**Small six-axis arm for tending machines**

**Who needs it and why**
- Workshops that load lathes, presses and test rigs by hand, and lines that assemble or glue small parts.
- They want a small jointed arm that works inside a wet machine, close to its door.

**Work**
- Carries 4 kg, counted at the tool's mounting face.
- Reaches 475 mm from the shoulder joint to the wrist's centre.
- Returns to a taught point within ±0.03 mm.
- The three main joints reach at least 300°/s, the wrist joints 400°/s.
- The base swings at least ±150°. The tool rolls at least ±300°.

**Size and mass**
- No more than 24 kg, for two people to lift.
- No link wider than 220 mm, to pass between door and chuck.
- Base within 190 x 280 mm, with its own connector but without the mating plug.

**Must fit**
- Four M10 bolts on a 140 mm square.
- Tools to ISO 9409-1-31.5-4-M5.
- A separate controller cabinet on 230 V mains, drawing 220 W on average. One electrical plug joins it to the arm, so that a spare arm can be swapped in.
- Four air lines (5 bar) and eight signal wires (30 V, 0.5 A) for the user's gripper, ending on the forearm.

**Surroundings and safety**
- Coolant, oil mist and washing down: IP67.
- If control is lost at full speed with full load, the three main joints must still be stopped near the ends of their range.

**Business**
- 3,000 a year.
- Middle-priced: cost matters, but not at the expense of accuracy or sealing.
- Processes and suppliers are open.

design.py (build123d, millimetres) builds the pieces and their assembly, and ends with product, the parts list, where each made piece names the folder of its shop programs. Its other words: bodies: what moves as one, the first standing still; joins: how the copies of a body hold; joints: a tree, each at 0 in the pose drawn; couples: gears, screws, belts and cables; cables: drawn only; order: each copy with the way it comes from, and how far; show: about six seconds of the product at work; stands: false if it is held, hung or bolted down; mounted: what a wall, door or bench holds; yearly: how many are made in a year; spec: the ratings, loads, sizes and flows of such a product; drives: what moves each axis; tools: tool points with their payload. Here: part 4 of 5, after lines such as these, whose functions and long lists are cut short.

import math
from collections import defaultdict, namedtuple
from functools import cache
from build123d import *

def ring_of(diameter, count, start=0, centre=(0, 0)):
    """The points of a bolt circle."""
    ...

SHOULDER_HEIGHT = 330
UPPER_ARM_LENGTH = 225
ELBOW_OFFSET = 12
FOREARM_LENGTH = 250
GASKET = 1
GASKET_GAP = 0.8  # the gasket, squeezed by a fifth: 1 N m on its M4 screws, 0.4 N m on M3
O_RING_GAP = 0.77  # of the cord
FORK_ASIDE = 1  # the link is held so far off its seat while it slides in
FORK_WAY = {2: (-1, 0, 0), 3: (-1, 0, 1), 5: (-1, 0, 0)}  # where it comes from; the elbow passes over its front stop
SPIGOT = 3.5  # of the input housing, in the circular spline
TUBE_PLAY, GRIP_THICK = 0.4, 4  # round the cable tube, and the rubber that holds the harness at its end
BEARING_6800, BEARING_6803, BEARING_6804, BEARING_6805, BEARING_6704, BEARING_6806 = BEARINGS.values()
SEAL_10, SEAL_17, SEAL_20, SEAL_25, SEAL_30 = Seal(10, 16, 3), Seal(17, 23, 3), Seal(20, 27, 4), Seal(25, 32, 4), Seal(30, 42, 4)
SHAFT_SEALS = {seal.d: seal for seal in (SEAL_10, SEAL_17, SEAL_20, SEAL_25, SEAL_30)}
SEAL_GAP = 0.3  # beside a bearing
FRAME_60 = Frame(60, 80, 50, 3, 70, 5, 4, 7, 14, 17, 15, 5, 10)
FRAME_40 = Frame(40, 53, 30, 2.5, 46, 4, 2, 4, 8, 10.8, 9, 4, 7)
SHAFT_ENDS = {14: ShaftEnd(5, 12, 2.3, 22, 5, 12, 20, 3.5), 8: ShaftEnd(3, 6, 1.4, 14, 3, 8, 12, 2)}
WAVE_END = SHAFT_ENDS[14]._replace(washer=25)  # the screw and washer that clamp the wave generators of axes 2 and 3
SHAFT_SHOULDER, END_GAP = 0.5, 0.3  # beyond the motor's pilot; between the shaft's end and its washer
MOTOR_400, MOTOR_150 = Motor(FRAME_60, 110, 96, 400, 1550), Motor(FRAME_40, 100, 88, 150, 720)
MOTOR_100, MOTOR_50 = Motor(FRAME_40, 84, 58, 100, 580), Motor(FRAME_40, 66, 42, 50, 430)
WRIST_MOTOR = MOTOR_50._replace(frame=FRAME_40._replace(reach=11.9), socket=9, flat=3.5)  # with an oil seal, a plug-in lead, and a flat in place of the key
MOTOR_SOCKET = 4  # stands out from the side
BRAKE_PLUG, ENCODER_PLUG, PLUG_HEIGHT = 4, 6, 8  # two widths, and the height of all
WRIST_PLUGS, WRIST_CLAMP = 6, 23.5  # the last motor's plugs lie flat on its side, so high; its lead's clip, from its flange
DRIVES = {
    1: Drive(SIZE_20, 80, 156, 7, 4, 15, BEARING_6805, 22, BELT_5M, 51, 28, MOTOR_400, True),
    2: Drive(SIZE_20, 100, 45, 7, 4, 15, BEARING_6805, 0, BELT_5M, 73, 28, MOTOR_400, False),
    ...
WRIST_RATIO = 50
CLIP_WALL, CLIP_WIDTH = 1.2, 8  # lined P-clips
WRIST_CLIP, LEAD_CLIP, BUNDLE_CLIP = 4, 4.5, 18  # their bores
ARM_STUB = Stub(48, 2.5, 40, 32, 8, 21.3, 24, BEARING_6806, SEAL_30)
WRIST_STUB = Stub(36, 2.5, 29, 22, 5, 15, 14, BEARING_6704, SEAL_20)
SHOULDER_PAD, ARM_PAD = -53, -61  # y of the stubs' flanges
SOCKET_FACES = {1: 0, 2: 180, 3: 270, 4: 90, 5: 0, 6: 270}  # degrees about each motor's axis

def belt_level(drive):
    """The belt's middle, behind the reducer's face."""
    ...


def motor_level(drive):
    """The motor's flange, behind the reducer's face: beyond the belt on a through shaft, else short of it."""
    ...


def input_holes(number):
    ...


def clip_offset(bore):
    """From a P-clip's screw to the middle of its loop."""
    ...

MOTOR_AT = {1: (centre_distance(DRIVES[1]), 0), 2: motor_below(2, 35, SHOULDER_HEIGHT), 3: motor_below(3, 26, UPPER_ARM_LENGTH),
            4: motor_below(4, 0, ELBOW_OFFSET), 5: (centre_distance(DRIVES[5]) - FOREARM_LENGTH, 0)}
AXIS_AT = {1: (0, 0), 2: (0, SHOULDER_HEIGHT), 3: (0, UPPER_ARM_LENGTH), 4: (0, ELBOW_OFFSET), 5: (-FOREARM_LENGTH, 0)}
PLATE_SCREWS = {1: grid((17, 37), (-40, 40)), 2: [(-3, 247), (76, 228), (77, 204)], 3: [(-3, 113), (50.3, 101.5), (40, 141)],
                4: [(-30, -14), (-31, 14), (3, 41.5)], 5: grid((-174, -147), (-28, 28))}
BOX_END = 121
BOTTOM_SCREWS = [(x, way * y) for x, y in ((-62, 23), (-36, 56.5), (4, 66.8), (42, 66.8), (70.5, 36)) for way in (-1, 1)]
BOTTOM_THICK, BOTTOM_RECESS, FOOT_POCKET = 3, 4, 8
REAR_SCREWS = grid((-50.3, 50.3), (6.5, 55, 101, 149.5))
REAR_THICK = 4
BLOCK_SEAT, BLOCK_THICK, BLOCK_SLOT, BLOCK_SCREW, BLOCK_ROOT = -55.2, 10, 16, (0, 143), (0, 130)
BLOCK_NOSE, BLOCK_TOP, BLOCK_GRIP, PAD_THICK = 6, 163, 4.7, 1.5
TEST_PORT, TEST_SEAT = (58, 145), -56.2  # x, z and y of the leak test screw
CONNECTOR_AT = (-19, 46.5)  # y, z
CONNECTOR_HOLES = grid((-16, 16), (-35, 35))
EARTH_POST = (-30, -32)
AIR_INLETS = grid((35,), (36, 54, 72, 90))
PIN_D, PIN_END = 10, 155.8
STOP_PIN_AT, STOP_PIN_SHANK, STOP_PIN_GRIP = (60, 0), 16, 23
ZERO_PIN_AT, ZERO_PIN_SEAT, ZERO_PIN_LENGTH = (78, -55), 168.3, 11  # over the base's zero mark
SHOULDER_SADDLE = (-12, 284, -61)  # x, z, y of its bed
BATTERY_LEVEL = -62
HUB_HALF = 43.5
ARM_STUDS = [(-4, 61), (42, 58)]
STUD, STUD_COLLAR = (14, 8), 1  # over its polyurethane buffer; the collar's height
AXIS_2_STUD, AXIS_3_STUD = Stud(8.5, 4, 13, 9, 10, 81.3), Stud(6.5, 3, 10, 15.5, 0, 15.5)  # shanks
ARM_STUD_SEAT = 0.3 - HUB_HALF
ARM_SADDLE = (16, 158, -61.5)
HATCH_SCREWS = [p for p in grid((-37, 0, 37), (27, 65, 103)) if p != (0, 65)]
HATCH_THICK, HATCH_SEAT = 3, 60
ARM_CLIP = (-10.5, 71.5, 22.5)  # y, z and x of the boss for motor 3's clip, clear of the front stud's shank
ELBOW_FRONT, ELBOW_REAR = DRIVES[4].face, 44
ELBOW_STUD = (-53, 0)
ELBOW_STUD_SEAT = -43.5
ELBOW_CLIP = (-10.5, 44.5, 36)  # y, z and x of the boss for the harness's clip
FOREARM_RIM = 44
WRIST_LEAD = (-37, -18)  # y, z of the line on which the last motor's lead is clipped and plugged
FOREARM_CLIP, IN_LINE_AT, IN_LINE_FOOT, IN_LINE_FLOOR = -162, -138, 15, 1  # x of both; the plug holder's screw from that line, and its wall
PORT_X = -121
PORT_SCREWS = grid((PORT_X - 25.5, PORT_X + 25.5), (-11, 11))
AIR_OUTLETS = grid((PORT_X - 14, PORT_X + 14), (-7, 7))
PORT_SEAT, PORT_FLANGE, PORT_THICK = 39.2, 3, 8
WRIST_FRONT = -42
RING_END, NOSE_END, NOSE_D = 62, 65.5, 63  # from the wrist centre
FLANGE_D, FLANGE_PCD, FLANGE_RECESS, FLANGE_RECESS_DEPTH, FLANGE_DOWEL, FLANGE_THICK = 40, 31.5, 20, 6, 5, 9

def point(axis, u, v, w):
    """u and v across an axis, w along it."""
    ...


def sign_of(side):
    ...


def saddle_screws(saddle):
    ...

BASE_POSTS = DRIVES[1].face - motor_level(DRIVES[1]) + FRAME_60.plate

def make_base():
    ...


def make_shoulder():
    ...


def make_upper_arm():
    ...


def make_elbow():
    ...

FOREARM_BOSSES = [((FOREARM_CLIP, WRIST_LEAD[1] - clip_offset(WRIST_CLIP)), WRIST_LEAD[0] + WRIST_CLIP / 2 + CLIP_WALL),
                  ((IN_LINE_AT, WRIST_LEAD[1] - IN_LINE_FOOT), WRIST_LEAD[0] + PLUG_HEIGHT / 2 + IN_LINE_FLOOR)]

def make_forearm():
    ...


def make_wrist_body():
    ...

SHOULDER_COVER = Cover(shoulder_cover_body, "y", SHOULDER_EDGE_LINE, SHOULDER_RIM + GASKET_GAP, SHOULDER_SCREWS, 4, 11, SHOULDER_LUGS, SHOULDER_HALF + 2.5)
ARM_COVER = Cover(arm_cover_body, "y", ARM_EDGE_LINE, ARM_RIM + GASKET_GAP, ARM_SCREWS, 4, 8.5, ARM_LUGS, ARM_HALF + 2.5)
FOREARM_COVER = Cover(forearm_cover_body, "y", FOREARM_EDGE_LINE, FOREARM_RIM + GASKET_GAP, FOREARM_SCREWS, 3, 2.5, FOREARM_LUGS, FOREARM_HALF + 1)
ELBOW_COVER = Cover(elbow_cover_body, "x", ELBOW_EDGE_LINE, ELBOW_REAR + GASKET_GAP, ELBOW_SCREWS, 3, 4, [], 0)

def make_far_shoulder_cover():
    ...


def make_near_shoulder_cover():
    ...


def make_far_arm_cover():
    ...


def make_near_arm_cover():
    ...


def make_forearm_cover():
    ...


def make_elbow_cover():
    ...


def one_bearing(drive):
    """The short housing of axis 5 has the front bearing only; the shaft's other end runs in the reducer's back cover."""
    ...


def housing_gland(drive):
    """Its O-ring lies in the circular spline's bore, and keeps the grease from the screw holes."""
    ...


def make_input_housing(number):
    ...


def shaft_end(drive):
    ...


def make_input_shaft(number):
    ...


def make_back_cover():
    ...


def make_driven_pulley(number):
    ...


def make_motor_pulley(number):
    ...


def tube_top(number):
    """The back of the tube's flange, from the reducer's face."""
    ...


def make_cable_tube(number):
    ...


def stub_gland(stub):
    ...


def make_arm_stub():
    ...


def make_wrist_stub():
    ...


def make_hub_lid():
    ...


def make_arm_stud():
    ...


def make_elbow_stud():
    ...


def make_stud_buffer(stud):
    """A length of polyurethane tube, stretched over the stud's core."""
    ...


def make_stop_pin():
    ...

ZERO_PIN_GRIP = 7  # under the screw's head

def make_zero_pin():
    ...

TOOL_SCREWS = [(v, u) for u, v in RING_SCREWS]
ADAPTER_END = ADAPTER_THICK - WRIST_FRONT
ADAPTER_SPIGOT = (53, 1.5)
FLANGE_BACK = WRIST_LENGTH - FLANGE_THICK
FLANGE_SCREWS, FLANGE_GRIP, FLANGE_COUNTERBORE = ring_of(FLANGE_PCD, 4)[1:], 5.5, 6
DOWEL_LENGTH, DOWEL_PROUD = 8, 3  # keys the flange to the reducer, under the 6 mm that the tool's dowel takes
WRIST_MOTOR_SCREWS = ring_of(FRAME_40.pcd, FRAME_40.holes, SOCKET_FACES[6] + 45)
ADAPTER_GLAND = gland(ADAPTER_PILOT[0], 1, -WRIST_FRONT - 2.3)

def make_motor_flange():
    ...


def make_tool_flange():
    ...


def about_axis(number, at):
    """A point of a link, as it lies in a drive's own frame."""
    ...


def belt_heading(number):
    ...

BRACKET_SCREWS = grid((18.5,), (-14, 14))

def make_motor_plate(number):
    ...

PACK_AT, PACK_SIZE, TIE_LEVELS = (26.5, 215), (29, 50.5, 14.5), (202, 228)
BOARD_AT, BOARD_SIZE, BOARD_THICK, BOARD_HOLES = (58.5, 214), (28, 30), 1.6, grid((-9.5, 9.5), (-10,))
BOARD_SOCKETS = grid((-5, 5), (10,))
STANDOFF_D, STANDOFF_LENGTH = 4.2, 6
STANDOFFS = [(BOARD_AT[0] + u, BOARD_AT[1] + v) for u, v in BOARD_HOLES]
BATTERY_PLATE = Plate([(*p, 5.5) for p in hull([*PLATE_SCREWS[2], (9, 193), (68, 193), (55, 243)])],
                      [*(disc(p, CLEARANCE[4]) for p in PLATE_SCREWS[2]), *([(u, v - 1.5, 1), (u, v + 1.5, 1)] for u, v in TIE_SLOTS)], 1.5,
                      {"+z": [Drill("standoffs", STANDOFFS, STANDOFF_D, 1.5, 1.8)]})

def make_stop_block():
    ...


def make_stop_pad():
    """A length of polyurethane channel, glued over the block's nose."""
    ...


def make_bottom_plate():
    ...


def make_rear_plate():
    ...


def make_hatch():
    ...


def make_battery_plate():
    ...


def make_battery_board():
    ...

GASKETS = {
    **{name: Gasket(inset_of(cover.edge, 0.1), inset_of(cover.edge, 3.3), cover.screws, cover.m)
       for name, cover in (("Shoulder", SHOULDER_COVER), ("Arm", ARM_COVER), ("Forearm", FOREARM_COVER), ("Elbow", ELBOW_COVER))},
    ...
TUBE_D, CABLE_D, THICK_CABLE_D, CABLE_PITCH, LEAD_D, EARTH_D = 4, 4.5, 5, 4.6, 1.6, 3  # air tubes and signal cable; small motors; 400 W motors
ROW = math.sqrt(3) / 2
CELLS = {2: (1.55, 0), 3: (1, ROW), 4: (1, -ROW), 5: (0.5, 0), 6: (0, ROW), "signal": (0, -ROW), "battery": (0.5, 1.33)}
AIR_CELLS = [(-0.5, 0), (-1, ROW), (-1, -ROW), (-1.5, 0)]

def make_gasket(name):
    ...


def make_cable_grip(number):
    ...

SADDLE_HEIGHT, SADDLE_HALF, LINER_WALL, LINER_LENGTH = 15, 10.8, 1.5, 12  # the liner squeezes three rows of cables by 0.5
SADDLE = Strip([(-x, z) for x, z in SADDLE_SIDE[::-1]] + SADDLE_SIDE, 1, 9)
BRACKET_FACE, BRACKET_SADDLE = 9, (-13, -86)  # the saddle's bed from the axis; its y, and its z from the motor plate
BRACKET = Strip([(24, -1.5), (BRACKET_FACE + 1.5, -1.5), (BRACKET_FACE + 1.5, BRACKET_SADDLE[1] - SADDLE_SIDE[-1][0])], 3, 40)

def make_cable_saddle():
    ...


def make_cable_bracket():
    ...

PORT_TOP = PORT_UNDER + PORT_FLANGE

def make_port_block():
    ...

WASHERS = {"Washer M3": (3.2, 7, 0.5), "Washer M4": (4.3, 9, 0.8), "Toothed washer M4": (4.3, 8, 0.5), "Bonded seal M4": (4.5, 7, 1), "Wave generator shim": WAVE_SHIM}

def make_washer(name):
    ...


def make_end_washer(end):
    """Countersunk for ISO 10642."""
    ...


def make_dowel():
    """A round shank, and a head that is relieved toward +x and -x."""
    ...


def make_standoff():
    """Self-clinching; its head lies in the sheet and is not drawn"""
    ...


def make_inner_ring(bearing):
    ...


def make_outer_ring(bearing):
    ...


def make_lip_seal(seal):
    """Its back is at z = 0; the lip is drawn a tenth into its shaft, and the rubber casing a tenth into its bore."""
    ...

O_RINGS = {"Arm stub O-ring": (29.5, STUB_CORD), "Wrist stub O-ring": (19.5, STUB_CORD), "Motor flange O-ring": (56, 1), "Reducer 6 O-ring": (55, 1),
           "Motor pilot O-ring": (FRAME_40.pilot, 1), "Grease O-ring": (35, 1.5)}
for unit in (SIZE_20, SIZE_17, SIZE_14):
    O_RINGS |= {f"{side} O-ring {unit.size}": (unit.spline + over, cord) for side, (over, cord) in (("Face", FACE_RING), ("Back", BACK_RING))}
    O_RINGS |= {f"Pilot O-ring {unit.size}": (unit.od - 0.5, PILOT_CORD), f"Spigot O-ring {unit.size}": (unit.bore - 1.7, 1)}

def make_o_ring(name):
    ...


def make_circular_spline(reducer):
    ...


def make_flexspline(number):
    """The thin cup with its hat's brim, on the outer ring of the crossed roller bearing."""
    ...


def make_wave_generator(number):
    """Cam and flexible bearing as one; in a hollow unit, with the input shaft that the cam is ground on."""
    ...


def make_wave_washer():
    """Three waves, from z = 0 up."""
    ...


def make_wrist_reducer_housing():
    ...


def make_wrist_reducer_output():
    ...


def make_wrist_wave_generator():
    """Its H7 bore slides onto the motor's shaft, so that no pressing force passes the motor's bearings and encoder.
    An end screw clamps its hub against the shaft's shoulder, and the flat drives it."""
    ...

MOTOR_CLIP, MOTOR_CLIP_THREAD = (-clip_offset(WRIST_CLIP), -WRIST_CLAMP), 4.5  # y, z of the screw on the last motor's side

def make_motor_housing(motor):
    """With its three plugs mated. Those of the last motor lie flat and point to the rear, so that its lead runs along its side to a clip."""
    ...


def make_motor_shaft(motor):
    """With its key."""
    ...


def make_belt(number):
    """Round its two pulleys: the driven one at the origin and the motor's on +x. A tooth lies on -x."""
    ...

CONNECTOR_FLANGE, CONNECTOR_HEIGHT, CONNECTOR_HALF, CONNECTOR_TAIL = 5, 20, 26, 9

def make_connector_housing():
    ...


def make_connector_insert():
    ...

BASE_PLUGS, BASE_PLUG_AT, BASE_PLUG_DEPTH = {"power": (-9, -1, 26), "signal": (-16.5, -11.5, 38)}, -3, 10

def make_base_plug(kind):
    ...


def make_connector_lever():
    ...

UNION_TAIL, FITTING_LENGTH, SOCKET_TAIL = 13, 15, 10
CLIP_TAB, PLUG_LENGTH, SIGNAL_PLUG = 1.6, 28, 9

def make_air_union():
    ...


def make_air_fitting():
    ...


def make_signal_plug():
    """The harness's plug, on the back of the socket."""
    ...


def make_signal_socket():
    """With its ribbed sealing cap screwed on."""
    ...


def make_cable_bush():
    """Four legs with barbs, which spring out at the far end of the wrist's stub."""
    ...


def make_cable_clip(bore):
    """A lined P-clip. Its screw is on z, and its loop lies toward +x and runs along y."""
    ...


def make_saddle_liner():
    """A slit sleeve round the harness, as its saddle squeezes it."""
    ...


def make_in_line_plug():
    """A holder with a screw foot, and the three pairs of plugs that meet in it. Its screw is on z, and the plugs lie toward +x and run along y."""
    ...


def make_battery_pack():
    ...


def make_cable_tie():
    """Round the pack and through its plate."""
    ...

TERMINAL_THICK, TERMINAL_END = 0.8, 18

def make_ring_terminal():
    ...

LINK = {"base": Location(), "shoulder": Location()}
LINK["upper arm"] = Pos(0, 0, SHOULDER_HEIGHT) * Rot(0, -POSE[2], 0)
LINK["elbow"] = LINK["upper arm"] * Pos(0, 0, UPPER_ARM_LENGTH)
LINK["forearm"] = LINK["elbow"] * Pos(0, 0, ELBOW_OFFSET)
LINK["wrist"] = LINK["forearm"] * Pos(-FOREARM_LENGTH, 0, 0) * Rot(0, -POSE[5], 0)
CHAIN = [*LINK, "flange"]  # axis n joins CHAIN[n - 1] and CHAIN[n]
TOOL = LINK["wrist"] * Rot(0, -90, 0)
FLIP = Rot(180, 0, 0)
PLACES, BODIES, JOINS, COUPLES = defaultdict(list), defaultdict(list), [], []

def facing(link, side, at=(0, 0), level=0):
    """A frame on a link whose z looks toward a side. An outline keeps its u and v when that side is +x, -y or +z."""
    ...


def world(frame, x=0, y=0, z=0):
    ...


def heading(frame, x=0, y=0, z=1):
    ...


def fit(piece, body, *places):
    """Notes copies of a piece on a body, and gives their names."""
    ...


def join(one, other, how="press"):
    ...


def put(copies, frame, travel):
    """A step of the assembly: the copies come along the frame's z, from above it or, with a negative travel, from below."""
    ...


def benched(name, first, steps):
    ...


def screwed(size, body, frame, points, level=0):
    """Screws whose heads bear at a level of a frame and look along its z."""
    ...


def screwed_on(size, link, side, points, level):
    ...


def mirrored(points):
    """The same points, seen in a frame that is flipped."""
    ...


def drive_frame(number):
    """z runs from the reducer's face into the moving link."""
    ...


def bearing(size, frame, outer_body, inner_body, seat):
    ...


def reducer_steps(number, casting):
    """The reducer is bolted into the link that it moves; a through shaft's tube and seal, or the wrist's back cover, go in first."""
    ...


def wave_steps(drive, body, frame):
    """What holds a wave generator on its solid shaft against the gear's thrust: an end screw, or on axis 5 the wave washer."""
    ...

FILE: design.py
def input_steps(number):
    """On the bench: the seal goes into the housing, then the shaft with its front bearing, then the rear bearing, pressed on both rings at once.
    The pulley is pressed on flush with the shaft's end. With the wave generator, the whole is bolted through the wall into the reducer."""
    drive, fixed, body, frame = DRIVES[number], CHAIN[number - 1], f"input {number}", drive_frame(number)
    spinning, front_level, groove = frame * Rot(0, 0, belt_heading(number) + 180 / drive.belt.driven), SPIGOT - drive.bearing.width, housing_gland(drive)
    housing = fit(f"Input housing {1 if number == 2 else number}", fixed, frame)
    seal = fit(f"Shaft seal {drive.bearing.d}", fixed, frame * Pos(0, 0, front_level - SEAL_GAP - SHAFT_SEALS[drive.bearing.d].width))
    front = bearing(drive.bearing, frame * Pos(0, 0, front_level), fixed, body, housing)
    rear = ([], []) if one_bearing(drive) else bearing(drive.bearing, frame * Pos(0, 0, -drive.boss), fixed, body, housing)
    wave = fit(f"Wave generator {number}", body, spinning)
    shaft, pressed = (wave, []) if drive.through else (fit(f"Input shaft {number}", body, spinning), wave)
    wave_on = [put(pressed, frame, 30), *wave_steps(drive, body, spinning)] if pressed else []
    wheel = spinning * Pos(0, 0, shaft_end(drive) + drive.belt.face) * FLIP
    pulley = DRIVEN_PULLEYS[number] = fit("Driven pulley 4" if number == 4 else f"Driven pulley {drive.belt.pitch}M", body, wheel)
    o_ring = fit(f"Spigot O-ring {drive.reducer.size}", fixed, frame * Pos(0, 0, (groove.start + groove.end) / 2))
    join(seal, housing)
    join(front[1] + rear[1] + pressed + pulley, shaft)
    COUPLES.append({"follows": body, "drive": f"axis {number}", "ratio": -drive.ratio, "between": [wave[0], f"Flexspline {number}-1"], "unit": True})
    length = {1: 16, 2: 16, 3: 16, 4: 12, 5: 10}[number]
    return [benched(f"shaft {number}", shaft, [put(front[0] + front[1], frame, -50)]),
            benched(body, housing, [put(seal, frame, 15), put([f"@shaft {number}"], frame, 45), *([put(rear[0] + rear[1], frame, -25)] if rear[0] else []),
                                    put(pulley, frame, -15), put(o_ring, frame, 35), *wave_on]),
            put(["@" + body], frame, {1: -190, 4: -130}.get(number, -45)),
            screwed(f"Cap screw M{drive.reducer.screw}x{length}", fixed, frame * FLIP, input_holes(number), drive.wall + drive.flange)]


def grip_step(number, way_out):
    """The harness is threaded through the tube, a plug at a time; the slit grip is then put round it and pushed into the cup."""
    frame = drive_frame(number)
    grip = fit(f"Cable grip {number}", CHAIN[number], frame * Pos(0, 0, tube_top(number)) * Rot(0, 0, -90 if number == 1 else 0))
    join(grip, [f"Cable tube {number}-1"])
    return {"put": grip, "path": [[(GRIP_THICK + 2) * c for c in heading(frame)], [0, -way_out, 0]]}

def motor_steps(number):
    """Motor, plate and pulley go in as one; the plate slides to tension the belt and is then screwed down."""
    drive, fixed, body, frame = DRIVES[number], CHAIN[number - 1], f"rotor {number}", drive_frame(number)
    flange, kind, watts = drive.motor.frame, drive.belt.pitch, drive.motor.watts
    centre, level, way = frame * Pos(*about_axis(number, MOTOR_AT[number])), -motor_level(drive), 1 if drive.through else -1
    upright, end = Location() if drive.through else FLIP, SHAFT_ENDS[flange.shaft]
    phase = Rot(0, 0, belt_heading(number) + (drive.teeth + 1) % 2 * 180 / drive.pinion)
    seat, rotor = (centre * Pos(0, 0, level) * turn * upright for turn in (Rot(0, 0, SOCKET_FACES[number]), phase))
    motor = fit(f"Motor {watts} W", fixed, seat) + fit(f"Motor shaft {watts} W", body, rotor)
    outer_face, tip = level if drive.through else level - flange.plate, rotor * Pos(0, 0, flange.reach + END_GAP)
    plate = fit(f"Motor plate {number}", fixed, frame * Pos(0, 0, outer_face))
    pulley = fit({1: "Base motor pulley 5M", 4: "Small motor pulley 3M"}.get(number, f"Motor pulley {kind}M"), body, centre * Pos(0, 0, shaft_end(drive)) * phase)
    belt = fit(f"Belt {number}", fixed, frame * Rot(0, 0, belt_heading(number)) * Pos(0, 0, -belt_level(drive)))
    COUPLES.append({"follows": body, "drive": f"input {number}", "between": pulley + DRIVEN_PULLEYS[number], "belt": belt[0]})
    DRIVEN_BY[number] = motor
    washer, holes = f"Washer M{flange.screw - 1}", mirrored(about_axis(number, p) for p in PLATE_SCREWS[number])
    motor_in = put(["@" + body], frame * Rot(0, 90, 0), 115) if number == 1 else put(["@" + body], frame, -135)
    belt_on = {"put": belt, "in_place": "wound"}  # an endless belt, slipped over both pulleys while the motor is slid in
    return [benched(body, motor, [put(plate, frame, way * 25),
                                  screwed("Cap screw M5x12" if kind == 5 else "Cap screw M4x8", fixed, seat * FLIP, mirrored(ring_of(flange.pcd, flange.holes, 45)), flange.ear),
                                  put(pulley, frame, way * 20), put(fit(f"End washer M{end.screw}", body, tip), tip, 10),
                                  screwed(f"Countersunk screw M{end.screw}x{end.screw_length}", body, tip, [(0, 0)], end.thick)]),
            # In the elbow the plate hides the belt, so the belt hangs on the driven pulley first and the motor's pulley slides into it.
            *([put(belt, frame, -100), motor_in] if number == 4 else [motor_in, belt_on]),
            put(fit(washer, fixed, *[frame * FLIP * Pos(*p, -outer_face) for p in holes]), frame, -15),
            screwed("Cap screw M4x12" if kind == 5 else "Cap screw M3x8", fixed, frame * FLIP, holes, WASHERS[washer][2] - outer_face)]


DRIVEN_BY, DRIVEN_PULLEYS = {}, {}
STUBS = {2: (ARM_STUB, "Arm stub", SHOULDER_PAD), 3: (ARM_STUB, "Arm stub", ARM_PAD), 5: (WRIST_STUB, "Wrist stub", -FOREARM_RIM)}


def stub_frame(number):
    return facing(CHAIN[number - 1], "+y", AXIS_AT[number], STUBS[number][2])


def support_steps(number, seat):
    """The bearing and its seal go into the moving link, on the cable side."""
    stub, frame = STUBS[number][0], stub_frame(number)
    start = stub.length - stub.bearing.width
    outer, inner = bearing(stub.bearing, frame * Pos(0, 0, start), CHAIN[number], CHAIN[number - 1], seat)
    seal = fit(f"Shaft seal {stub.seal.d}", CHAIN[number], frame * Pos(0, 0, start - SEAL_GAP) * FLIP)
    join(seal, seat)
    return [put(outer + inner, frame, -20), put(seal, frame, -12)]


def fork_steps(number):
    """The moving link slides into the fork from the front (the elbow from the front and above), its face O-ring stuck in with grease, and is then caught between the input housing and the stub."""
    stub, name, _ = STUBS[number]
    fixed, frame = CHAIN[number - 1], stub_frame(number)
    groove = stub_gland(stub)
    o_ring = fit(f"{name} O-ring", fixed, frame * Pos(0, 0, (groove.start + groove.end) / 2))
    return [{"put": ["@" + CHAIN[number]], "path": [[0, -FORK_ASIDE, 0], [140 * c for c in heading(LINK[fixed], *FORK_WAY[number])]]}, *input_steps(number),
            benched(f"stub {number}", fit(name, fixed, frame), [put(o_ring, frame, 25)]), put([f"@stub {number}"], frame, -45),
            screwed("Cap screw M3x6" if stub is ARM_STUB else "Sealed screw M3x6", fixed, frame * FLIP, ring_of(stub.pcd, 4, 45), stub.thick), *motor_steps(number)]


def gasket_gap(name):
    return GASKETS[name].thick * GASKET_GAP / GASKET


def gasket_step(name, link, side, face):
    """A gasket on a machined face; it is drawn at its free thickness."""
    flat_side, middle = {"x": "+x", "y": "-y", "z": "+z"}[side[1]], face + sign_of(side) * gasket_gap(name) / 2
    frame = facing(link, flat_side, level=middle - sign_of(flat_side) * GASKETS[name].thick / 2)
    return put(fit(f"{name} gasket", link, frame), facing(link, side), 30)


def cover_steps(name, gasket, cover, link, side, screw, turn=Location()):
    way = sign_of(side)
    return [gasket_step(gasket, link, side, way * (cover.rim - GASKET_GAP)), put(fit(name, link, LINK[link] * turn), facing(link, side), 40),
            screwed_on(screw, link, side, cover.screws, way * (cover.rim + cover.seat))]


def saddle_steps(link, frame):
    return [put(fit("Saddle liner", link, frame), frame, 30), put(fit("Cable saddle", link, frame), frame, 30),
            screwed("Cap screw M3x5", link, frame, saddle_screws((0, 0)), SADDLE.thick)]


def clip_steps(bore, link, frame, travel, screw="Cap screw M3x6"):
    return [put(fit(f"Cable clip {bore:g}", link, frame), frame, travel), screwed(screw, link, frame, [(0, 0)], CLIP_TAB)]


def stud_steps(name, buffer_name, link, points, level, casting, travel):
    frames = [facing(link, "-y", p, level) for p in points]
    studs, buffers = fit(name, link, *frames), fit(buffer_name, link, *[frame * Pos(0, 0, STUD_COLLAR) for frame in frames])
    join(studs, casting)
    for buffer, stud in zip(buffers, studs):
        join([buffer], [stud])
    return [put(studs, frames[0], travel), put(buffers, frames[0], 40)]


def wrist_group():
    """The last motor's lead is plugged in and clipped on the bench. It goes ahead of the motor, lying flat along its side, and is drawn out
    through the side opening; bearing, seal, stub and bush are threaded over its plugs later.
    The dowel is pressed into the last reducer on the bench, its lands across the radius, with an anvil in the empty cup behind the output flange."""
    casting, flange = fit("Wrist body", "wrist", LINK["wrist"]), TOOL * Pos(0, 0, -WRIST_FRONT)
    seat, end = flange * Rot(0, 0, SOCKET_FACES[6]), SHAFT_ENDS[FRAME_40.shaft]
    DRIVEN_BY[6] = fit("Motor 50 W with lead", "wrist", seat) + fit("Motor shaft 50 W with flat", "rotor 6", flange)
    wave, output = fit("Wave generator 6", "rotor 6", TOOL), fit("Reducer output 6", "flange", TOOL)
    seal, tip = fit("Shaft seal 10", "wrist", flange * Pos(0, 0, FRAME_40.proud - SEAL_10.width)), flange * Pos(0, 0, WRIST_MOTOR.frame.reach + END_GAP)
    dowel = fit("Dowel", "flange", TOOL * Pos(FLANGE_PCD / 2, 0, FLANGE_BACK + DOWEL_PROUD - DOWEL_LENGTH))
    join(seal, DRIVEN_BY[6])
    join(dowel, output)
    COUPLES.append({"follows": "rotor 6", "drive": "axis 6", "ratio": -WRIST_RATIO, "between": wave + output, "unit": True})
    o_rings = {name: fit(name, "wrist", TOOL * Pos(0, 0, level)) for name, level in (
        ("Motor pilot O-ring", O_RING_GAP / 2 - WRIST_FRONT), ("Motor flange O-ring", (ADAPTER_GLAND.start + ADAPTER_GLAND.end) / 2),
        ("Reducer 6 O-ring", ADAPTER_END + O_RING_GAP / 2), ("Grease O-ring", ADAPTER_END + ADAPTER_SPIGOT[1] + O_RING_GAP * O_RINGS["Grease O-ring"][1] / 2))}
    clip = seat * Plane(point("x", *MOTOR_CLIP, FRAME_40.side / 2), (0, 1, 0), (1, 0, 0)).location
    return [benched("rotor 6", DRIVEN_BY[6], [put(seal, TOOL, 15), put(o_rings["Motor pilot O-ring"], TOOL, 15), put(fit("Motor flange", "wrist", TOOL), TOOL, 20),
                                              put(o_rings["Motor flange O-ring"], TOOL, -75),
                                              screwed("Cap screw M4x8", "wrist", TOOL * FLIP, mirrored(WRIST_MOTOR_SCREWS), WRIST_FRONT + FRAME_40.ear), put(wave, TOOL, 15),
                                              put(fit(f"End washer M{end.screw}", "rotor 6", tip), tip, 10),
                                              screwed(f"Countersunk screw M{end.screw}x{end.screw_length}", "rotor 6", tip, [(0, 0)], end.thick),
                                              *clip_steps(WRIST_CLIP, "wrist", clip, 15, "Cap screw M3x5")]),
            benched("reducer 6", fit("Reducer housing 6", "wrist", TOOL) + output, [put(dowel, TOOL, 10)]),
            benched("wrist", casting, [put(["@rotor 6"], TOOL, 75), put(o_rings["Reducer 6 O-ring"], TOOL, 15), put(o_rings["Grease O-ring"], TOOL, 15),
                                       put(["@reducer 6"], TOOL, 15), screwed("Cap screw M3x25", "wrist", TOOL, TOOL_SCREWS, RING_END),
                                       put(fit("Tool flange", "flange", TOOL), TOOL, 10), screwed("Cap screw M3x10", "flange", TOOL, FLANGE_SCREWS, FLANGE_BACK + FLANGE_GRIP),
                                       *reducer_steps(5, casting), *support_steps(5, casting)])]


def forearm_group():
    link = "forearm"
    casting, frame = fit("Forearm", link, LINK[link]), LINK[link]
    ports = benched("ports", fit("Port block", link, frame), [
        screwed("Air fitting M5x4", link, frame * FLIP, mirrored(AIR_OUTLETS), PORT_THICK - PORT_TOP), screwed("Port plug M5x4", link, frame, AIR_OUTLETS, PORT_TOP),
        screwed("Signal socket M12x10", link, frame, [(PORT_X, 0)], PORT_TOP)])
    bush = fit("Cable bush", link, stub_frame(5) * Pos(0, 0, -WRIST_STUB.thick))
    join(bush, ["Wrist stub-1"], "snap")
    return [*wrist_group(), ports, benched(link, casting, [
        *reducer_steps(4, casting), *fork_steps(5), put(bush, stub_frame(5), -20), gasket_step("Port", link, "+z", PORT_SEAT), put(["@ports"], frame, 30),
        screwed("Countersunk screw M3x8", link, frame, PORT_SCREWS, PORT_TOP)])]


def elbow_group():
    casting = fit("Elbow", "elbow", LINK["elbow"])
    return [*forearm_group(), benched("elbow", casting, [
        *reducer_steps(3, casting), *support_steps(3, casting), *stud_steps("Elbow stud", "Elbow buffer", "elbow", [ELBOW_STUD], ELBOW_STUD_SEAT, casting, 40),
        put(["@forearm"], drive_frame(4), 60), *input_steps(4), *motor_steps(4)])]


def arm_group():
    casting, frame = fit("Upper arm", "upper arm", LINK["upper arm"]), facing("upper arm", "+y", level=-HUB_HALF)
    lid = fit("Hub lid", "upper arm", frame)
    join(lid, casting)
    return benched("upper arm", casting, [*reducer_steps(2, casting), put(lid, frame, -20), *support_steps(2, lid)])


def shoulder_group():
    casting = fit("Shoulder", "shoulder", LINK["shoulder"])
    stop, zero = facing("shoulder", "+z", STOP_PIN_AT, PIN_END), facing("shoulder", "-z", ZERO_PIN_AT, ZERO_PIN_SEAT)
    pin = fit("Stop pin", "shoulder", stop)
    join(pin, casting)
    return benched("shoulder", casting, [*reducer_steps(1, casting), put(pin, stop, -35), put(fit("Zero pin", "shoulder", zero), zero, 20),
                                         screwed("Cap screw M4x12", "shoulder", zero, [(0, 0)], ZERO_PIN_GRIP)])


def block_steps():
    frame = facing("base", "-x", level=BLOCK_SEAT)
    block, pad = fit("Stop block", "base", frame), fit("Stop pad", "base", frame)
    join(pad, block, "glue")
    return [benched("stop block", block, [put(pad, LINK["base"], 12)]), put(["@stop block"], frame, 15), screwed("Cap screw M5x12", "base", frame, [BLOCK_SCREW], BLOCK_GRIP)]


def harness_steps():
    """The harness is clamped on both sides of every joint."""
    lead, plug = (facing("forearm", "-y", at, level) * Rot(0, 0, 90) for at, level in FOREARM_BOSSES)
    signal = fit("Signal plug", "forearm", LINK["forearm"] * Pos(PORT_X, 0, PORT_TOP))
    return [*saddle_steps("shoulder", facing("shoulder", "-y", SHOULDER_SADDLE[:2], SHOULDER_SADDLE[2])),
            *clip_steps(LEAD_CLIP, "upper arm", facing("upper arm", "+x", ARM_CLIP[:2], ARM_CLIP[2]) * Rot(0, 0, 180), 50),
            *saddle_steps("upper arm", facing("upper arm", "-y", ARM_SADDLE[:2], ARM_SADDLE[2])),
            *clip_steps(BUNDLE_CLIP, "elbow", facing("elbow", "+x", ELBOW_CLIP[:2], ELBOW_CLIP[2]) * Rot(0, 0, -90), 40),
            grip_step(4, 70), {"put": signal, "path": [[30 * c for c in heading(LINK["forearm"], z=-1)], [0, -70, 0]]},
            put(fit("In-line plug", "forearm", plug), plug, 25), screwed("Cap screw M3x6", "forearm", plug, [(0, 0)], CLIP_TAB), *clip_steps(WRIST_CLIP, "forearm", lead, 25)]


BATTERY = facing("shoulder", "-y", level=BATTERY_LEVEL)
BOARD = BATTERY * Pos(*BOARD_AT, STANDOFF_LENGTH)


def battery_steps():
    link = "shoulder"
    plate, standoffs = fit("Battery plate", link, BATTERY), fit("Standoff", link, *[BATTERY * Pos(*p) for p in STANDOFFS])
    pack = fit("Battery pack", link, BATTERY * Pos(*PACK_AT, BATTERY_PLATE.thick))
    ties = fit("Cable tie", link, *[BATTERY * Pos(PACK_AT[0], v, BATTERY_PLATE.thick) for v in TIE_LEVELS])
    join(standoffs, plate)
    join(ties, plate, "tie")
    join(ties, pack, "tie")
    return [benched("battery", plate, [put(standoffs, BATTERY, -10), put(fit("Battery board", link, BOARD), BATTERY, 10),
                                       screwed("Cap screw M3x5", link, BOARD, BOARD_HOLES, BOARD_THICK), put(pack, BATTERY, 20), {"put": ties, "in_place": "tied"}]),
            put(["@battery"], BATTERY, 20), screwed("Cap screw M4x8", link, BATTERY, PLATE_SCREWS[2], BATTERY_PLATE.thick)]


REAR = facing("base", "+x", level=BOX_END + gasket_gap("Rear"))
CONNECTOR = REAR * Pos(*CONNECTOR_AT, REAR_THICK + GASKET_GAP)
UNDER_PLATE = Pos(0, 0, BASE_POSTS - FRAME_60.plate)
EARTH = facing("base", "-z", EARTH_POST, BASE_POSTS) * Rot(0, 0, 25)


def base_steps():
    """The harness's bracket and earth lead, and then the two plates that close the base."""
    link, below = "base", facing("base", "-z")
    bracket = benched("bracket", fit("Cable bracket", link, UNDER_PLATE), saddle_steps(link, UNDER_PLATE * facing(link, "-x", BRACKET_SADDLE, BRACKET_FACE) * Rot(0, 0, 90)))
    connector = [name for part in ("housing", "insert", "lever") for name in fit(f"Connector {part}", link, CONNECTOR)]
    rear = benched("rear plate", fit("Rear plate", link, REAR), [
        put(fit("Connector gasket", link, CONNECTOR * Pos(0, 0, -(GASKET + GASKET_GAP) / 2)), REAR, 10),
        put(connector, REAR, 15), screwed("Sealing screw M4x10", link, CONNECTOR, CONNECTOR_HOLES, CONNECTOR_FLANGE), screwed("Air union M10x13", link, REAR, AIR_INLETS, REAR_THICK),
        put([name for kind in BASE_PLUGS for name in fit(f"Base {kind} plug", link, CONNECTOR)], REAR, -15)])
    under, port = BOTTOM_RECESS - GASKET_GAP - BOTTOM_THICK, facing(link, "-y", TEST_PORT, TEST_SEAT)
    return [put(fit("Earth terminal", link, EARTH), below, 130), put(fit("Toothed washer M4", link, EARTH * Pos(0, 0, TERMINAL_THICK)), below, 130),
            screwed("Cap screw M4x8", link, EARTH, [(0, 0)], TERMINAL_THICK + WASHERS["Toothed washer M4"][2]),
            bracket, put(["@bracket"], below, 130), screwed_on("Cap screw M3x8", link, "-z", BRACKET_SCREWS, UNDER_PLATE.position.Z - BRACKET.thick),
            gasket_step("Rear", link, "+x", BOX_END), rear, put(["@rear plate"], REAR, 25), screwed("Button screw M4x12", link, REAR, REAR_SCREWS, REAR_THICK),
            gasket_step("Bottom", link, "-z", BOTTOM_RECESS), put(fit("Bottom plate", link, Pos(0, 0, under)), below, 15),
            screwed_on("Countersunk screw M3x8", link, "-z", BOTTOM_SCREWS, under),
            put(fit("Bonded seal M4", link, port), port, 10), screwed("Button screw M4x6", link, port, [(0, 0)], WASHERS["Bonded seal M4"][2])]


def closing_steps():
    hatch = facing("upper arm", "+x", level=HATCH_SEAT + GASKET_GAP)
    return [gasket_step("Hatch", "upper arm", "+x", HATCH_SEAT), put(fit("Hatch", "upper arm", hatch), hatch, 15),
            screwed("Countersunk screw M3x8", "upper arm", hatch, HATCH_SCREWS, HATCH_THICK),
            *cover_steps("Far shoulder cover", "Shoulder", SHOULDER_COVER, "shoulder", "+y", "Cover screw M4x20"),
            *cover_steps("Near shoulder cover", "Shoulder", SHOULDER_COVER, "shoulder", "-y", "Cover screw M4x20"),
            *cover_steps("Far arm cover", "Arm", ARM_COVER, "upper arm", "+y", "Cover screw M4x16"),
            *cover_steps("Near arm cover", "Arm", ARM_COVER, "upper arm", "-y", "Cover screw M4x16"),
            *cover_steps("Elbow cover", "Elbow", ELBOW_COVER, "elbow", "+x", "Cover screw M3x10"),
            *cover_steps("Forearm cover", "Forearm", FOREARM_COVER, "forearm", "+y", "Cover screw M3x8"),
            *cover_steps("Forearm cover", "Forearm", FOREARM_COVER, "forearm", "-y", "Cover screw M3x8", FLIP)]


def groups_first(steps):
    """Each group is built aside before the step that brings it."""
    for step in steps:
        if "group" in step:
            yield from groups_first(inner for inner in step["steps"] if "group" in inner)
            step = {**step, "steps": [inner for inner in step["steps"] if "group" not in inner]}
        yield step


# Every screw is set with thread locker. Those that lead from outside into a link have an O-ring under the head, or a sealing coat on the thread;
# the other outside screws end in blind holes.
# The harness is made and tested beforehand, with plugs on all its ends. It is threaded from the base, a plug at a time, and the air tubes follow.
# Belt 1 comes off over its two plugs in the base, with the harness left in the arm. For belt 4 it is unplugged in the forearm and drawn back
# through tube 4 only. It has no step of its own
ORDER = list(groups_first([
    {"put": fit("Base", "base", LINK["base"])}, *block_steps(), shoulder_group(), put(["@shoulder"], LINK["base"], 45), *input_steps(1), *motor_steps(1), grip_step(1, 100),
    arm_group(), *fork_steps(2), *stud_steps("Arm stud", "Stud buffer", "upper arm", ARM_STUDS, ARM_STUD_SEAT, ["Upper arm-1"], 120), *elbow_group(), *fork_steps(3),
    *harness_steps(), *battery_steps(), *base_steps(), *closing_steps()]))


# ================================================================ harness
# The mains fuse, the drivers and the stop circuit stand in the controller's cabinet; the harness begins at the base's connector.
#   Motor phases, from one driver an axis, 200 V: 400 W 2.6 A (7.8 A peak), 150 W 1.3 A (3.9), 100 W 0.9 A (2.7), 50 W 0.6 A (1.8); contacts 10 A.
#   Brakes, 24 V 2.1 A in all, from one output an axis; they close when the controller's stop button cuts the drives.
#   Encoders, 5 V 0.6 A in all, each on its driver's serial input; 3.6 V 0.2 mA from the battery board keeps their counts, bridged in the connector.
#   Each motor's line is a greased bunch of loose, fine-stranded ETFE cores in an open sleeve, which bears torsion as a jacketed cable would not:
#   phases and earth (400 W: 0.5 mm2, 1.35 across; the others: 0.25 mm2, 1.05), a brake pair (0.14 mm2, 0.85) and three screened encoder pairs (0.08 mm2, 0.7).
#   A line's cores part to its power, brake and encoder plugs; it is drawn to the middle of their row
#   The last motor's lead (phases 0.14 mm2, 4 across) is a spare part with plugs at both ends. Between its clips on the motor and in the forearm
#   it is 370 long, in a spiral round axis 5 and a loop, which bend as the wrist turns; as twist alone it would be 325 degrees a metre.
#   Each joint has a slack loop between two clamps, and no plug lies within it.
#   The earth lead bonds the base. Every other link is earthed by the earth core of the motor that is bolted into it, not through a joint.
#   The signal cable carries 8 cores, 30 V 0.5 A, to a plug on the back of the socket on the forearm.
#   Four air tubes, 4 x 2.5, 5 bar, run from the unions on the rear plate to the port block.
# middle: the cell that runs through the point
Station = namedtuple("Station", "link at way across middle", defaults=[(0, 0, 1), 0])
X, Y, Z = Vector(1, 0, 0), Vector(0, 1, 0), Vector(0, 0, 1)
INSERT_BACK = CONNECTOR.position.X - CONNECTOR_TAIL
BASE_CLAMP = Vector(BRACKET_FACE - SADDLE_HEIGHT / 2, BRACKET_SADDLE[0], UNDER_PLATE.position.Z + BRACKET_SADDLE[1])
SHOULDER_CLAMP = Vector(SHOULDER_SADDLE[0], SHOULDER_SADDLE[2] - SADDLE_HEIGHT / 2, SHOULDER_SADDLE[1])
ARM_CLAMP = Vector(ARM_SADDLE[0], ARM_SADDLE[2] - SADDLE_HEIGHT / 2, ARM_SADDLE[1])
MOTOR_3_CLAMP = Vector(ARM_CLIP[2] + LEAD_CLIP / 2 + CLIP_WALL, ARM_CLIP[0] - clip_offset(LEAD_CLIP), ARM_CLIP[1])
ELBOW_CLAMP = Vector(ELBOW_CLIP[2] + BUNDLE_CLIP / 2 + CLIP_WALL, ELBOW_CLIP[0], ELBOW_CLIP[1] - clip_offset(BUNDLE_CLIP))
PLUG_CLAMP, LEAD_CLAMP = (Vector(x, *WRIST_LEAD) for x in (IN_LINE_AT, FOREARM_CLIP))
MOTOR_6_CLAMP = Vector(WRIST_FRONT + WRIST_CLAMP, -(FRAME_40.side + WRIST_CLIP) / 2 - CLIP_WALL, 0)
SPIRAL_LEVEL, LOOP_R, LEAD_BEND = -50.5, 17, 12  # y between the stub's flange and the cover; the loop in the forearm; the bends at both ends of the bush
BEND_SAG, IN_BUSH = LEAD_BEND * (1 - math.sqrt(0.5)), -0.8  # the middle of such a bend from its corner; x of the lead in the bush, from axis 5
LOOP_FOOT = LEAD_CLAMP - X * CLIP_WIDTH / 2
ROUND_MOTOR = [Station("base", (INSERT_BACK - BASE_PLUG_DEPTH, -29, 42), -X, Z, 0.75), Station("base", (85, -38, 40), -X, Z, 0.75), Station("base", (27, -41, 34), -X, Z, 0.75),
               Station("base", BASE_CLAMP - Y * 5, Y, Z, 0.75), Station("base", BASE_CLAMP + Y * 14, Y, Z, 0.75)]
AIR_ROUND_MOTOR = [Station("base", (34, 38, 44), -X, -Y, -1)]
AXIS_1 = [Station("base", (0, 33, 70), Z, -Y), Station("base", (0, 0, 124), Z, -Y), Station("shoulder", (0, 0, 193), Z, -Y),
          Station("shoulder", (-9, -3, 211), (-0.8, -0.3, 0.6), (0.1, -0.9, 0)), Station("shoulder", (-26, -25, 220), (-0.05, -1, 0.15), X)]
AXIS_2 = [Station("shoulder", (-22, -68, 253), (0.15, -0.25, 1), X), Station("shoulder", SHOULDER_CLAMP - Z * 6, Z, X), Station("shoulder", SHOULDER_CLAMP + Z * 6, Z, X),
          Station("shoulder", (-9, -71, 306), (0.3, 0, 1), X), Station("shoulder", (0, -47, SHOULDER_HEIGHT), Y, X),
          Station("upper arm", (0, -35, 0), Y, X), Station("upper arm", (6, -13, 23), (0.25, -0.05, 0.9), X)]
AXIS_3 = [Station("upper arm", (13.5, -23, 68), (0.05, -0.25, 1), X), Station("upper arm", (15, -41, 89), (0.05, -1, 0.6), X), Station("upper arm", ARM_CLAMP - Z * 25, Z, X),
          Station("upper arm", ARM_CLAMP + Z * 6, Z, X), Station("upper arm", (5, -81, 200), (-0.3, 0, 0.95), X), Station("upper arm", (0, -57, UPPER_ARM_LENGTH), Y, X),
          Station("elbow", (1, -44, -1), (0.2, 1, 0.05), (1, -0.15, 0), -0.15), Station("elbow", (25, -29, 15), (0.9, -0.5, 1), (0.2, -1, 0.25), -0.15),
          Station("elbow", ELBOW_CLAMP, Y, (1, 0, -0.3), -0.15)]
AXIS_4 = [Station("elbow", (17, 10, 26), (-0.9, -0.1, -0.5), (0.6, 0.3, -0.4), -0.5), Station("elbow", (-15, 0, ELBOW_OFFSET), -X, (0, 1, -0.8), -0.5),
          Station("forearm", (ELBOW_FRONT - tube_top(4) - GRIP_THICK / 2, 0, 0), -X, (0, 0.5, -ROW), -0.5)]

AXIS_5 = [Station("forearm", LOOP_FOOT, -X),
          *(Station("forearm", (LOOP_FOOT.X + u * LOOP_R, y, LOOP_FOOT.Z + v * LOOP_R), way)
            for u, y, v, way in ((-1, -40, 1, (0, -0.2, 1)), (0, -47, 2, (1, -0.2, 0)), (1, SPIRAL_LEVEL, 1, -Z), (0, SPIRAL_LEVEL, 0, -X))),
          *(Station("forearm", (u - FOREARM_LENGTH, SPIRAL_LEVEL, v), way)
            for u, v, way in ((42, -15, (-1, 0, -0.1)), (0, -27, -X), (-26.5, 0, Z), (0, 27.5, X), (15, 24.5, (1, 0, -0.45)), (24, 12, -Z), (20, 3.5, (-1, 0, -1)), (11.5, 0, -X))),
          Station("forearm", (IN_BUSH + BEND_SAG - FOREARM_LENGTH, SPIRAL_LEVEL + BEND_SAG, 0), Y - X),
          Station("forearm", (IN_BUSH - FOREARM_LENGTH, SPIRAL_LEVEL + LEAD_BEND + 1, 0), Y),
          Station("wrist", (IN_BUSH - BEND_SAG, MOTOR_6_CLAMP.Y - BEND_SAG, 0), Y - X), Station("wrist", MOTOR_6_CLAMP + X * CLIP_WIDTH / 2, -X),
          Station("wrist", MOTOR_6_CLAMP - X * (WRIST_CLAMP - WRIST_MOTOR.socket - PLUG_HEIGHT / 2), -X)]


def laid(stations, cell=(0, 0)):
    """A cable's points and headings along some stations."""
    for link, at, way, across, middle in stations:
        way = Vector(way).normalized()
        through = way.cross(Vector(across))
        aside = (through.cross(way).normalized() * (cell[0] - middle) + through.normalized() * cell[1]) * CABLE_PITCH if any(cell) else Vector()
        yield [link, world(LINK[link], *(Vector(at) + aside)), heading(LINK[link], *way)]


def plugged(link, frame, *at, way):
    return [link, world(frame, *at), heading(frame, *way)]


def motor_plug(number):
    name, copy = DRIVEN_BY[number][0].rsplit("-", 1)
    motor = DRIVES[number].motor
    return plugged(CHAIN[number - 1], PLACES[name][int(copy) - 1], motor.frame.side / 2 + MOTOR_SOCKET, 0, -motor.socket, way=-X)


def cable(d, finish, *points):
    return {"d": d, "finish": finish, "through": list(points)}


def motor_cable(number, trunk, *branch):
    return cable(THICK_CABLE_D if number < 3 else CABLE_D, "orange rubber", *laid(trunk, CELLS.get(number)), *laid(branch), motor_plug(number))


def board_plug(k):
    return plugged("shoulder", BOARD, *BOARD_SOCKETS[k], BOARD_THICK + 2.4, way=-Y)


TO_FOREARM = AXIS_1 + AXIS_2 + AXIS_3 + AXIS_4
CABLES = [
    motor_cable(1, [], Station("base", (INSERT_BACK, -5, 27), -X)),
    motor_cable(2, ROUND_MOTOR + AXIS_1),
    motor_cable(3, ROUND_MOTOR + AXIS_1 + AXIS_2, Station("upper arm", MOTOR_3_CLAMP - Z * CLIP_WIDTH / 2, Z)),
    motor_cable(4, ROUND_MOTOR + AXIS_1 + AXIS_2 + AXIS_3, Station("elbow", (45, 3, 19), (-0.6, -0.2, -1))),
    motor_cable(5, ROUND_MOTOR + TO_FOREARM),
    cable(CABLE_D, "orange rubber", *laid(ROUND_MOTOR + TO_FOREARM, CELLS[6]), *laid([Station("forearm", (-108, -19, -11), (-0.15, -1, -0.4)), Station("forearm", PLUG_CLAMP + X * PLUG_LENGTH / 2, -X)])),
    cable(WRIST_CLIP, "orange rubber", *laid([Station("forearm", PLUG_CLAMP - X * PLUG_LENGTH / 2, -X), *AXIS_5])),
    cable(TUBE_D, "grey rubber", *laid(ROUND_MOTOR + TO_FOREARM, CELLS["signal"]), plugged("forearm", LINK["forearm"], PORT_X, 0, PORT_TOP - SOCKET_TAIL - SIGNAL_PLUG, way=Z)),
    *(cable(TUBE_D, "blue plastic", plugged("base", REAR, *inlet, REAR_THICK - UNION_TAIL, way=-Z), *laid(AIR_ROUND_MOTOR + TO_FOREARM, cell),
            plugged("forearm", LINK["forearm"], *outlet, PORT_TOP - PORT_THICK - FITTING_LENGTH, way=Z))
      for cell, inlet, outlet in zip(AIR_CELLS, [AIR_INLETS[k] for k in (1, 3, 0, 2)], [AIR_OUTLETS[k] for k in (1, 0, 3, 2)])),
    cable(LEAD_D, "red rubber", plugged("shoulder", BATTERY, PACK_AT[0], PACK_AT[1] + PACK_SIZE[1] / 2, BATTERY_PLATE.thick + PACK_SIZE[2] / 2, way=Y),
          *laid([Station("shoulder", (40, -71.5, 251), X)]), board_plug(0)),
    cable(LEAD_D, "black rubber", *laid(ROUND_MOTOR + AXIS_1, CELLS["battery"]),
          *laid([Station("shoulder", (-11, -66, 226), (0.5, -0.6, 0.6)), Station("shoulder", (38, -77, 255), X)]), board_plug(1)),
    cable(EARTH_D, "green rubber", *laid([Station("base", (INSERT_BACK, -32, 66), -X), Station("base", (80, -38, 72), (-1, 0, 0.3)), Station("base", (12, -48, 108), (-0.7, 0.1, 0.7))]),
          plugged("base", EARTH, TERMINAL_END, 0, 2.4, way=-X)),
]


def copies(shape, piece):
    return [place * shape for place in PLACES[piece]]


if __name__ == "__main__":
    assembly = Compound(children=[
        *copies(make_base(), "Base"),  # Base
        *copies(make_shoulder(), "Shoulder"),  # Shoulder
        *copies(make_upper_arm(), "Upper arm"),  # Upper arm
        *copies(make_elbow(), "Elbow"),  # Elbow
        *copies(make_forearm(), "Forearm"),  # Forearm
        *copies(make_wrist_body(), "Wrist body"),  # Wrist body
        *copies(make_far_shoulder_cover(), "Far shoulder cover"),  # Far shoulder cover
        *copies(make_near_shoulder_cover(), "Near shoulder cover"),  # Near shoulder cover
        *copies(make_far_arm_cover(), "Far arm cover"),  # Far arm cover
        *copies(make_near_arm_cover(), "Near arm cover"),  # Near arm cover
        *copies(make_elbow_cover(), "Elbow cover"),  # Elbow cover
        *copies(make_forearm_cover(), "Forearm cover"),  # Forearm cover
        *copies(make_bottom_plate(), "Bottom plate"),  # Bottom plate
        *copies(make_rear_plate(), "Rear plate"),  # Rear plate
        *copies(make_hatch(), "Hatch"),  # Hatch
        *copies(make_port_block(), "Port block"),  # Port block
        *copies(make_hub_lid(), "Hub lid"),  # Hub lid
        *copies(make_arm_stub(), "Arm stub"),  # Arm stub
        *copies(make_wrist_stub(), "Wrist stub"),  # Wrist stub
        *copies(make_motor_flange(), "Motor flange"),  # Motor flange
        *copies(make_tool_flange(), "Tool flange"),  # Tool flange
        *copies(make_arm_stud(), "Arm stud"),  # Arm stud
        *copies(make_elbow_stud(), "Elbow stud"),  # Elbow stud
        *copies(make_stop_pin(), "Stop pin"),  # Stop pin
        *copies(make_zero_pin(), "Zero pin"),  # Zero pin
        *copies(make_stop_block(), "Stop block"),  # Stop block
        *copies(make_stop_pad(), "Stop pad"),  # Stop pad
        *copies(make_stud_buffer(AXIS_2_STUD), "Stud buffer"),  # Stud buffer
        *copies(make_stud_buffer(AXIS_3_STUD), "Elbow buffer"),  # Elbow buffer
        *copies(make_back_cover(), "Reducer back cover"),  # Reducer back cover
        *copies(make_cable_saddle(), "Cable saddle"),  # Cable saddle
        *copies(make_cable_bracket(), "Cable bracket"),  # Cable bracket
        *copies(make_battery_plate(), "Battery plate"),  # Battery plate
        *copies(make_battery_board(), "Battery board"),  # Battery board
        *copies(make_gasket("Shoulder"), "Shoulder gasket"),  # Shoulder gasket
        *copies(make_gasket("Arm"), "Arm gasket"),  # Arm gasket
        *copies(make_gasket("Forearm"), "Forearm gasket"),  # Forearm gasket
        *copies(make_gasket("Elbow"), "Elbow gasket"),  # Elbow gasket
        *copies(make_gasket("Bottom"), "Bottom gasket"),  # Bottom gasket
        *copies(make_gasket("Rear"), "Rear gasket"),  # Rear gasket
        *copies(make_gasket("Hatch"), "Hatch gasket"),  # Hatch gasket
        *copies(make_gasket("Port"), "Port gasket"),  # Port gasket
        *copies(make_gasket("Connector"), "Connector gasket"),  # Connector gasket
        *copies(make_input_housing(1), "Input housing 1"),  # Input housing 1
        *copies(make_input_housing(3), "Input housing 3"),  # Input housing 3
        *copies(make_input_housing(4), "Input housing 4"),  # Input housing 4
        *copies(make_input_housing(5), "Input housing 5"),  # Input housing 5
        *copies(make_input_shaft(2), "Input shaft 2"),  # Input shaft 2
        *copies(make_input_shaft(3), "Input shaft 3"),  # Input shaft 3
        *copies(make_input_shaft(5), "Input shaft 5"),  # Input shaft 5
        *copies(make_motor_plate(1), "Motor plate 1"),  # Motor plate 1
        *copies(make_motor_plate(2), "Motor plate 2"),  # Motor plate 2
        *copies(make_motor_plate(3), "Motor plate 3"),  # Motor plate 3
        *copies(make_motor_plate(4), "Motor plate 4"),  # Motor plate 4
        *copies(make_motor_plate(5), "Motor plate 5"),  # Motor plate 5
        *copies(make_driven_pulley(1), "Driven pulley 5M"),  # Driven pulley 5M
        *copies(make_driven_pulley(3), "Driven pulley 3M"),  # Driven pulley 3M
        *copies(make_driven_pulley(4), "Driven pulley 4"),  # Driven pulley 4
        *copies(make_motor_pulley(1), "Base motor pulley 5M"),  # Base motor pulley 5M
        *copies(make_motor_pulley(2), "Motor pulley 5M"),  # Motor pulley 5M
        *copies(make_motor_pulley(3), "Motor pulley 3M"),  # Motor pulley 3M
        *copies(make_motor_pulley(4), "Small motor pulley 3M"),  # Small motor pulley 3M
        *copies(make_cable_tube(1), "Cable tube 1"),  # Cable tube 1
        *copies(make_cable_tube(4), "Cable tube 4"),  # Cable tube 4
        *copies(make_cable_grip(1), "Cable grip 1"),  # Cable grip 1
        *copies(make_cable_grip(4), "Cable grip 4"),  # Cable grip 4
        *copies(make_circular_spline(DRIVES[1].reducer), "Circular spline 1"),  # Circular spline 1
        *copies(make_flexspline(1), "Flexspline 1"),  # Flexspline 1
        *copies(make_wave_generator(1), "Wave generator 1"),  # Wave generator 1
        *copies(make_circular_spline(DRIVES[2].reducer), "Circular spline 2"),  # Circular spline 2
        *copies(make_flexspline(2), "Flexspline 2"),  # Flexspline 2
        *copies(make_wave_generator(2), "Wave generator 2"),  # Wave generator 2
        *copies(make_circular_spline(DRIVES[3].reducer), "Circular spline 3"),  # Circular spline 3
        *copies(make_flexspline(3), "Flexspline 3"),  # Flexspline 3
        *copies(make_wave_generator(3), "Wave generator 3"),  # Wave generator 3
        *copies(make_circular_spline(DRIVES[4].reducer), "Circular spline 4"),  # Circular spline 4
        *copies(make_flexspline(4), "Flexspline 4"),  # Flexspline 4
        *copies(make_wave_generator(4), "Wave generator 4"),  # Wave generator 4
        *copies(make_circular_spline(DRIVES[5].reducer), "Circular spline 5"),  # Circular spline 5
        *copies(make_flexspline(5), "Flexspline 5"),  # Flexspline 5
        *copies(make_wave_generator(5), "Wave generator 5"),  # Wave generator 5
        *copies(make_wrist_reducer_housing(), "Reducer housing 6"),  # Reducer housing 6
        *copies(make_wrist_reducer_output(), "Reducer output 6"),  # Reducer output 6
        *copies(make_wrist_wave_generator(), "Wave generator 6"),  # Wave generator 6
        *copies(make_motor_housing(MOTOR_400), "Motor 400 W"),  # Motor 400 W
        *copies(make_motor_shaft(MOTOR_400), "Motor shaft 400 W"),  # Motor shaft 400 W
        *copies(make_motor_housing(MOTOR_150), "Motor 150 W"),  # Motor 150 W
        *copies(make_motor_shaft(MOTOR_150), "Motor shaft 150 W"),  # Motor shaft 150 W
        *copies(make_motor_housing(MOTOR_100), "Motor 100 W"),  # Motor 100 W
        *copies(make_motor_shaft(MOTOR_100), "Motor shaft 100 W"),  # Motor shaft 100 W
        *copies(make_motor_housing(MOTOR_50), "Motor 50 W"),  # Motor 50 W
        *copies(make_motor_shaft(MOTOR_50), "Motor shaft 50 W"),  # Motor shaft 50 W
        *copies(make_motor_housing(WRIST_MOTOR), "Motor 50 W with lead"),  # Motor 50 W with lead
        *copies(make_motor_shaft(WRIST_MOTOR), "Motor shaft 50 W with flat"),  # Motor shaft 50 W with flat
        *copies(make_belt(1), "Belt 1"),  # Belt 1
        *copies(make_belt(2), "Belt 2"),  # Belt 2
        *copies(make_belt(3), "Belt 3"),  # Belt 3
        *copies(make_belt(4), "Belt 4"),  # Belt 4
        *copies(make_belt(5), "Belt 5"),  # Belt 5
        *copies(make_outer_ring(BEARING_6800), "Bearing 6800 outer ring"),  # Bearing 6800 outer ring
        *copies(make_inner_ring(BEARING_6800), "Bearing 6800 inner ring"),  # Bearing 6800 inner ring
        *copies(make_outer_ring(BEARING_6803), "Bearing 6803 outer ring"),  # Bearing 6803 outer ring
        *copies(make_inner_ring(BEARING_6803), "Bearing 6803 inner ring"),  # Bearing 6803 inner ring
        *copies(make_outer_ring(BEARING_6804), "Bearing 6804 outer ring"),  # Bearing 6804 outer ring
        *copies(make_inner_ring(BEARING_6804), "Bearing 6804 inner ring"),  # Bearing 6804 inner ring
        *copies(make_outer_ring(BEARING_6805), "Bearing 6805 outer ring"),  # Bearing 6805 outer ring
        *copies(make_inner_ring(BEARING_6805), "Bearing 6805 inner ring"),  # Bearing 6805 inner ring
        *copies(make_outer_ring(BEARING_6704), "Bearing 6704 outer ring"),  # Bearing 6704 outer ring
        *copies(make_inner_ring(BEARING_6704), "Bearing 6704 inner ring"),  # Bearing 6704 inner ring
        *copies(make_outer_ring(BEARING_6806), "Bearing 6806 outer ring"),  # Bearing 6806 outer ring
        *copies(make_inner_ring(BEARING_6806), "Bearing 6806 inner ring"),  # Bearing 6806 inner ring
        *copies(make_lip_seal(SEAL_10), "Shaft seal 10"),  # Shaft seal 10
        *copies(make_lip_seal(SEAL_17), "Shaft seal 17"),  # Shaft seal 17
        *copies(make_lip_seal(SEAL_20), "Shaft seal 20"),  # Shaft seal 20
        *copies(make_lip_seal(SEAL_25), "Shaft seal 25"),  # Shaft seal 25
        *copies(make_lip_seal(SEAL_30), "Shaft seal 30"),  # Shaft seal 30
        *copies(make_o_ring("Face O-ring 20"), "Face O-ring 20"),  # Face O-ring 20
        *copies(make_o_ring("Face O-ring 17"), "Face O-ring 17"),  # Face O-ring 17
        *copies(make_o_ring("Face O-ring 14"), "Face O-ring 14"),  # Face O-ring 14
        *copies(make_o_ring("Back O-ring 20"), "Back O-ring 20"),  # Back O-ring 20
        *copies(make_o_ring("Back O-ring 17"), "Back O-ring 17"),  # Back O-ring 17
        *copies(make_o_ring("Back O-ring 14"), "Back O-ring 14"),  # Back O-ring 14
        *copies(make_o_ring("Pilot O-ring 20"), "Pilot O-ring 20"),  # Pilot O-ring 20
        *copies(make_o_ring("Pilot O-ring 17"), "Pilot O-ring 17"),  # Pilot O-ring 17
        *copies(make_o_ring("Pilot O-ring 14"), "Pilot O-ring 14"),  # Pilot O-ring 14
        *copies(make_o_ring("Spigot O-ring 20"), "Spigot O-ring 20"),  # Spigot O-ring 20
        *copies(make_o_ring("Spigot O-ring 17"), "Spigot O-ring 17"),  # Spigot O-ring 17
        *copies(make_o_ring("Spigot O-ring 14"), "Spigot O-ring 14"),  # Spigot O-ring 14
        *copies(make_o_ring("Arm stub O-ring"), "Arm stub O-ring"),  # Arm stub O-ring
        *copies(make_o_ring("Wrist stub O-ring"), "Wrist stub O-ring"),  # Wrist stub O-ring
        *copies(make_o_ring("Motor flange O-ring"), "Motor flange O-ring"),  # Motor flange O-ring
        *copies(make_o_ring("Reducer 6 O-ring"), "Reducer 6 O-ring"),  # Reducer 6 O-ring
        *copies(make_o_ring("Motor pilot O-ring"), "Motor pilot O-ring"),  # Motor pilot O-ring
        *copies(make_o_ring("Grease O-ring"), "Grease O-ring"),  # Grease O-ring
        *copies(make_connector_housing(), "Connector housing"),  # Connector housing
        *copies(make_connector_insert(), "Connector insert"),  # Connector insert
        *copies(make_connector_lever(), "Connector lever"),  # Connector lever
        *copies(make_base_plug("power"), "Base power plug"),  # Base power plug
        *copies(make_base_plug("signal"), "Base signal plug"),  # Base signal plug
        *copies(make_battery_pack(), "Battery pack"),  # Battery pack
        *copies(make_cable_tie(), "Cable tie"),  # Cable tie
        *copies(make_cable_bush(), "Cable bush"),  # Cable bush
        *copies(make_saddle_liner(), "Saddle liner"),  # Saddle liner
        *copies(make_cable_clip(LEAD_CLIP), "Cable clip 4.5"),  # Cable clip 4.5
        *copies(make_cable_clip(WRIST_CLIP), "Cable clip 4"),  # Cable clip 4
        *copies(make_cable_clip(BUNDLE_CLIP), "Cable clip 18"),  # Cable clip 18
        *copies(make_in_line_plug(), "In-line plug"),  # In-line plug
        *copies(make_dowel(), "Dowel"),  # Dowel
        *copies(make_standoff(), "Standoff"),  # Standoff
        *copies(make_ring_terminal(), "Earth terminal"),  # Earth terminal
        *copies(make_air_union(), "Air union M10x13"),  # Air union M10x13
        *copies(make_air_fitting(), "Air fitting M5x4"),  # Air fitting M5x4
        *copies(make_signal_socket(), "Signal socket M12x10"),  # Signal socket M12x10
        *copies(make_signal_plug(), "Signal plug"),  # Signal plug
        *copies(make_wave_washer(), "Wave washer"),  # Wave washer
        *copies(make_washer("Wave generator shim"), "Wave generator shim"),  # Wave generator shim
        *copies(make_end_washer(WAVE_END), "Wave generator washer"),  # Wave generator washer
        *copies(make_washer("Washer M3"), "Washer M3"),  # Washer M3
        *copies(make_washer("Washer M4"), "Washer M4"),  # Washer M4
        *copies(make_end_washer(SHAFT_ENDS[8]), "End washer M3"),  # End washer M3
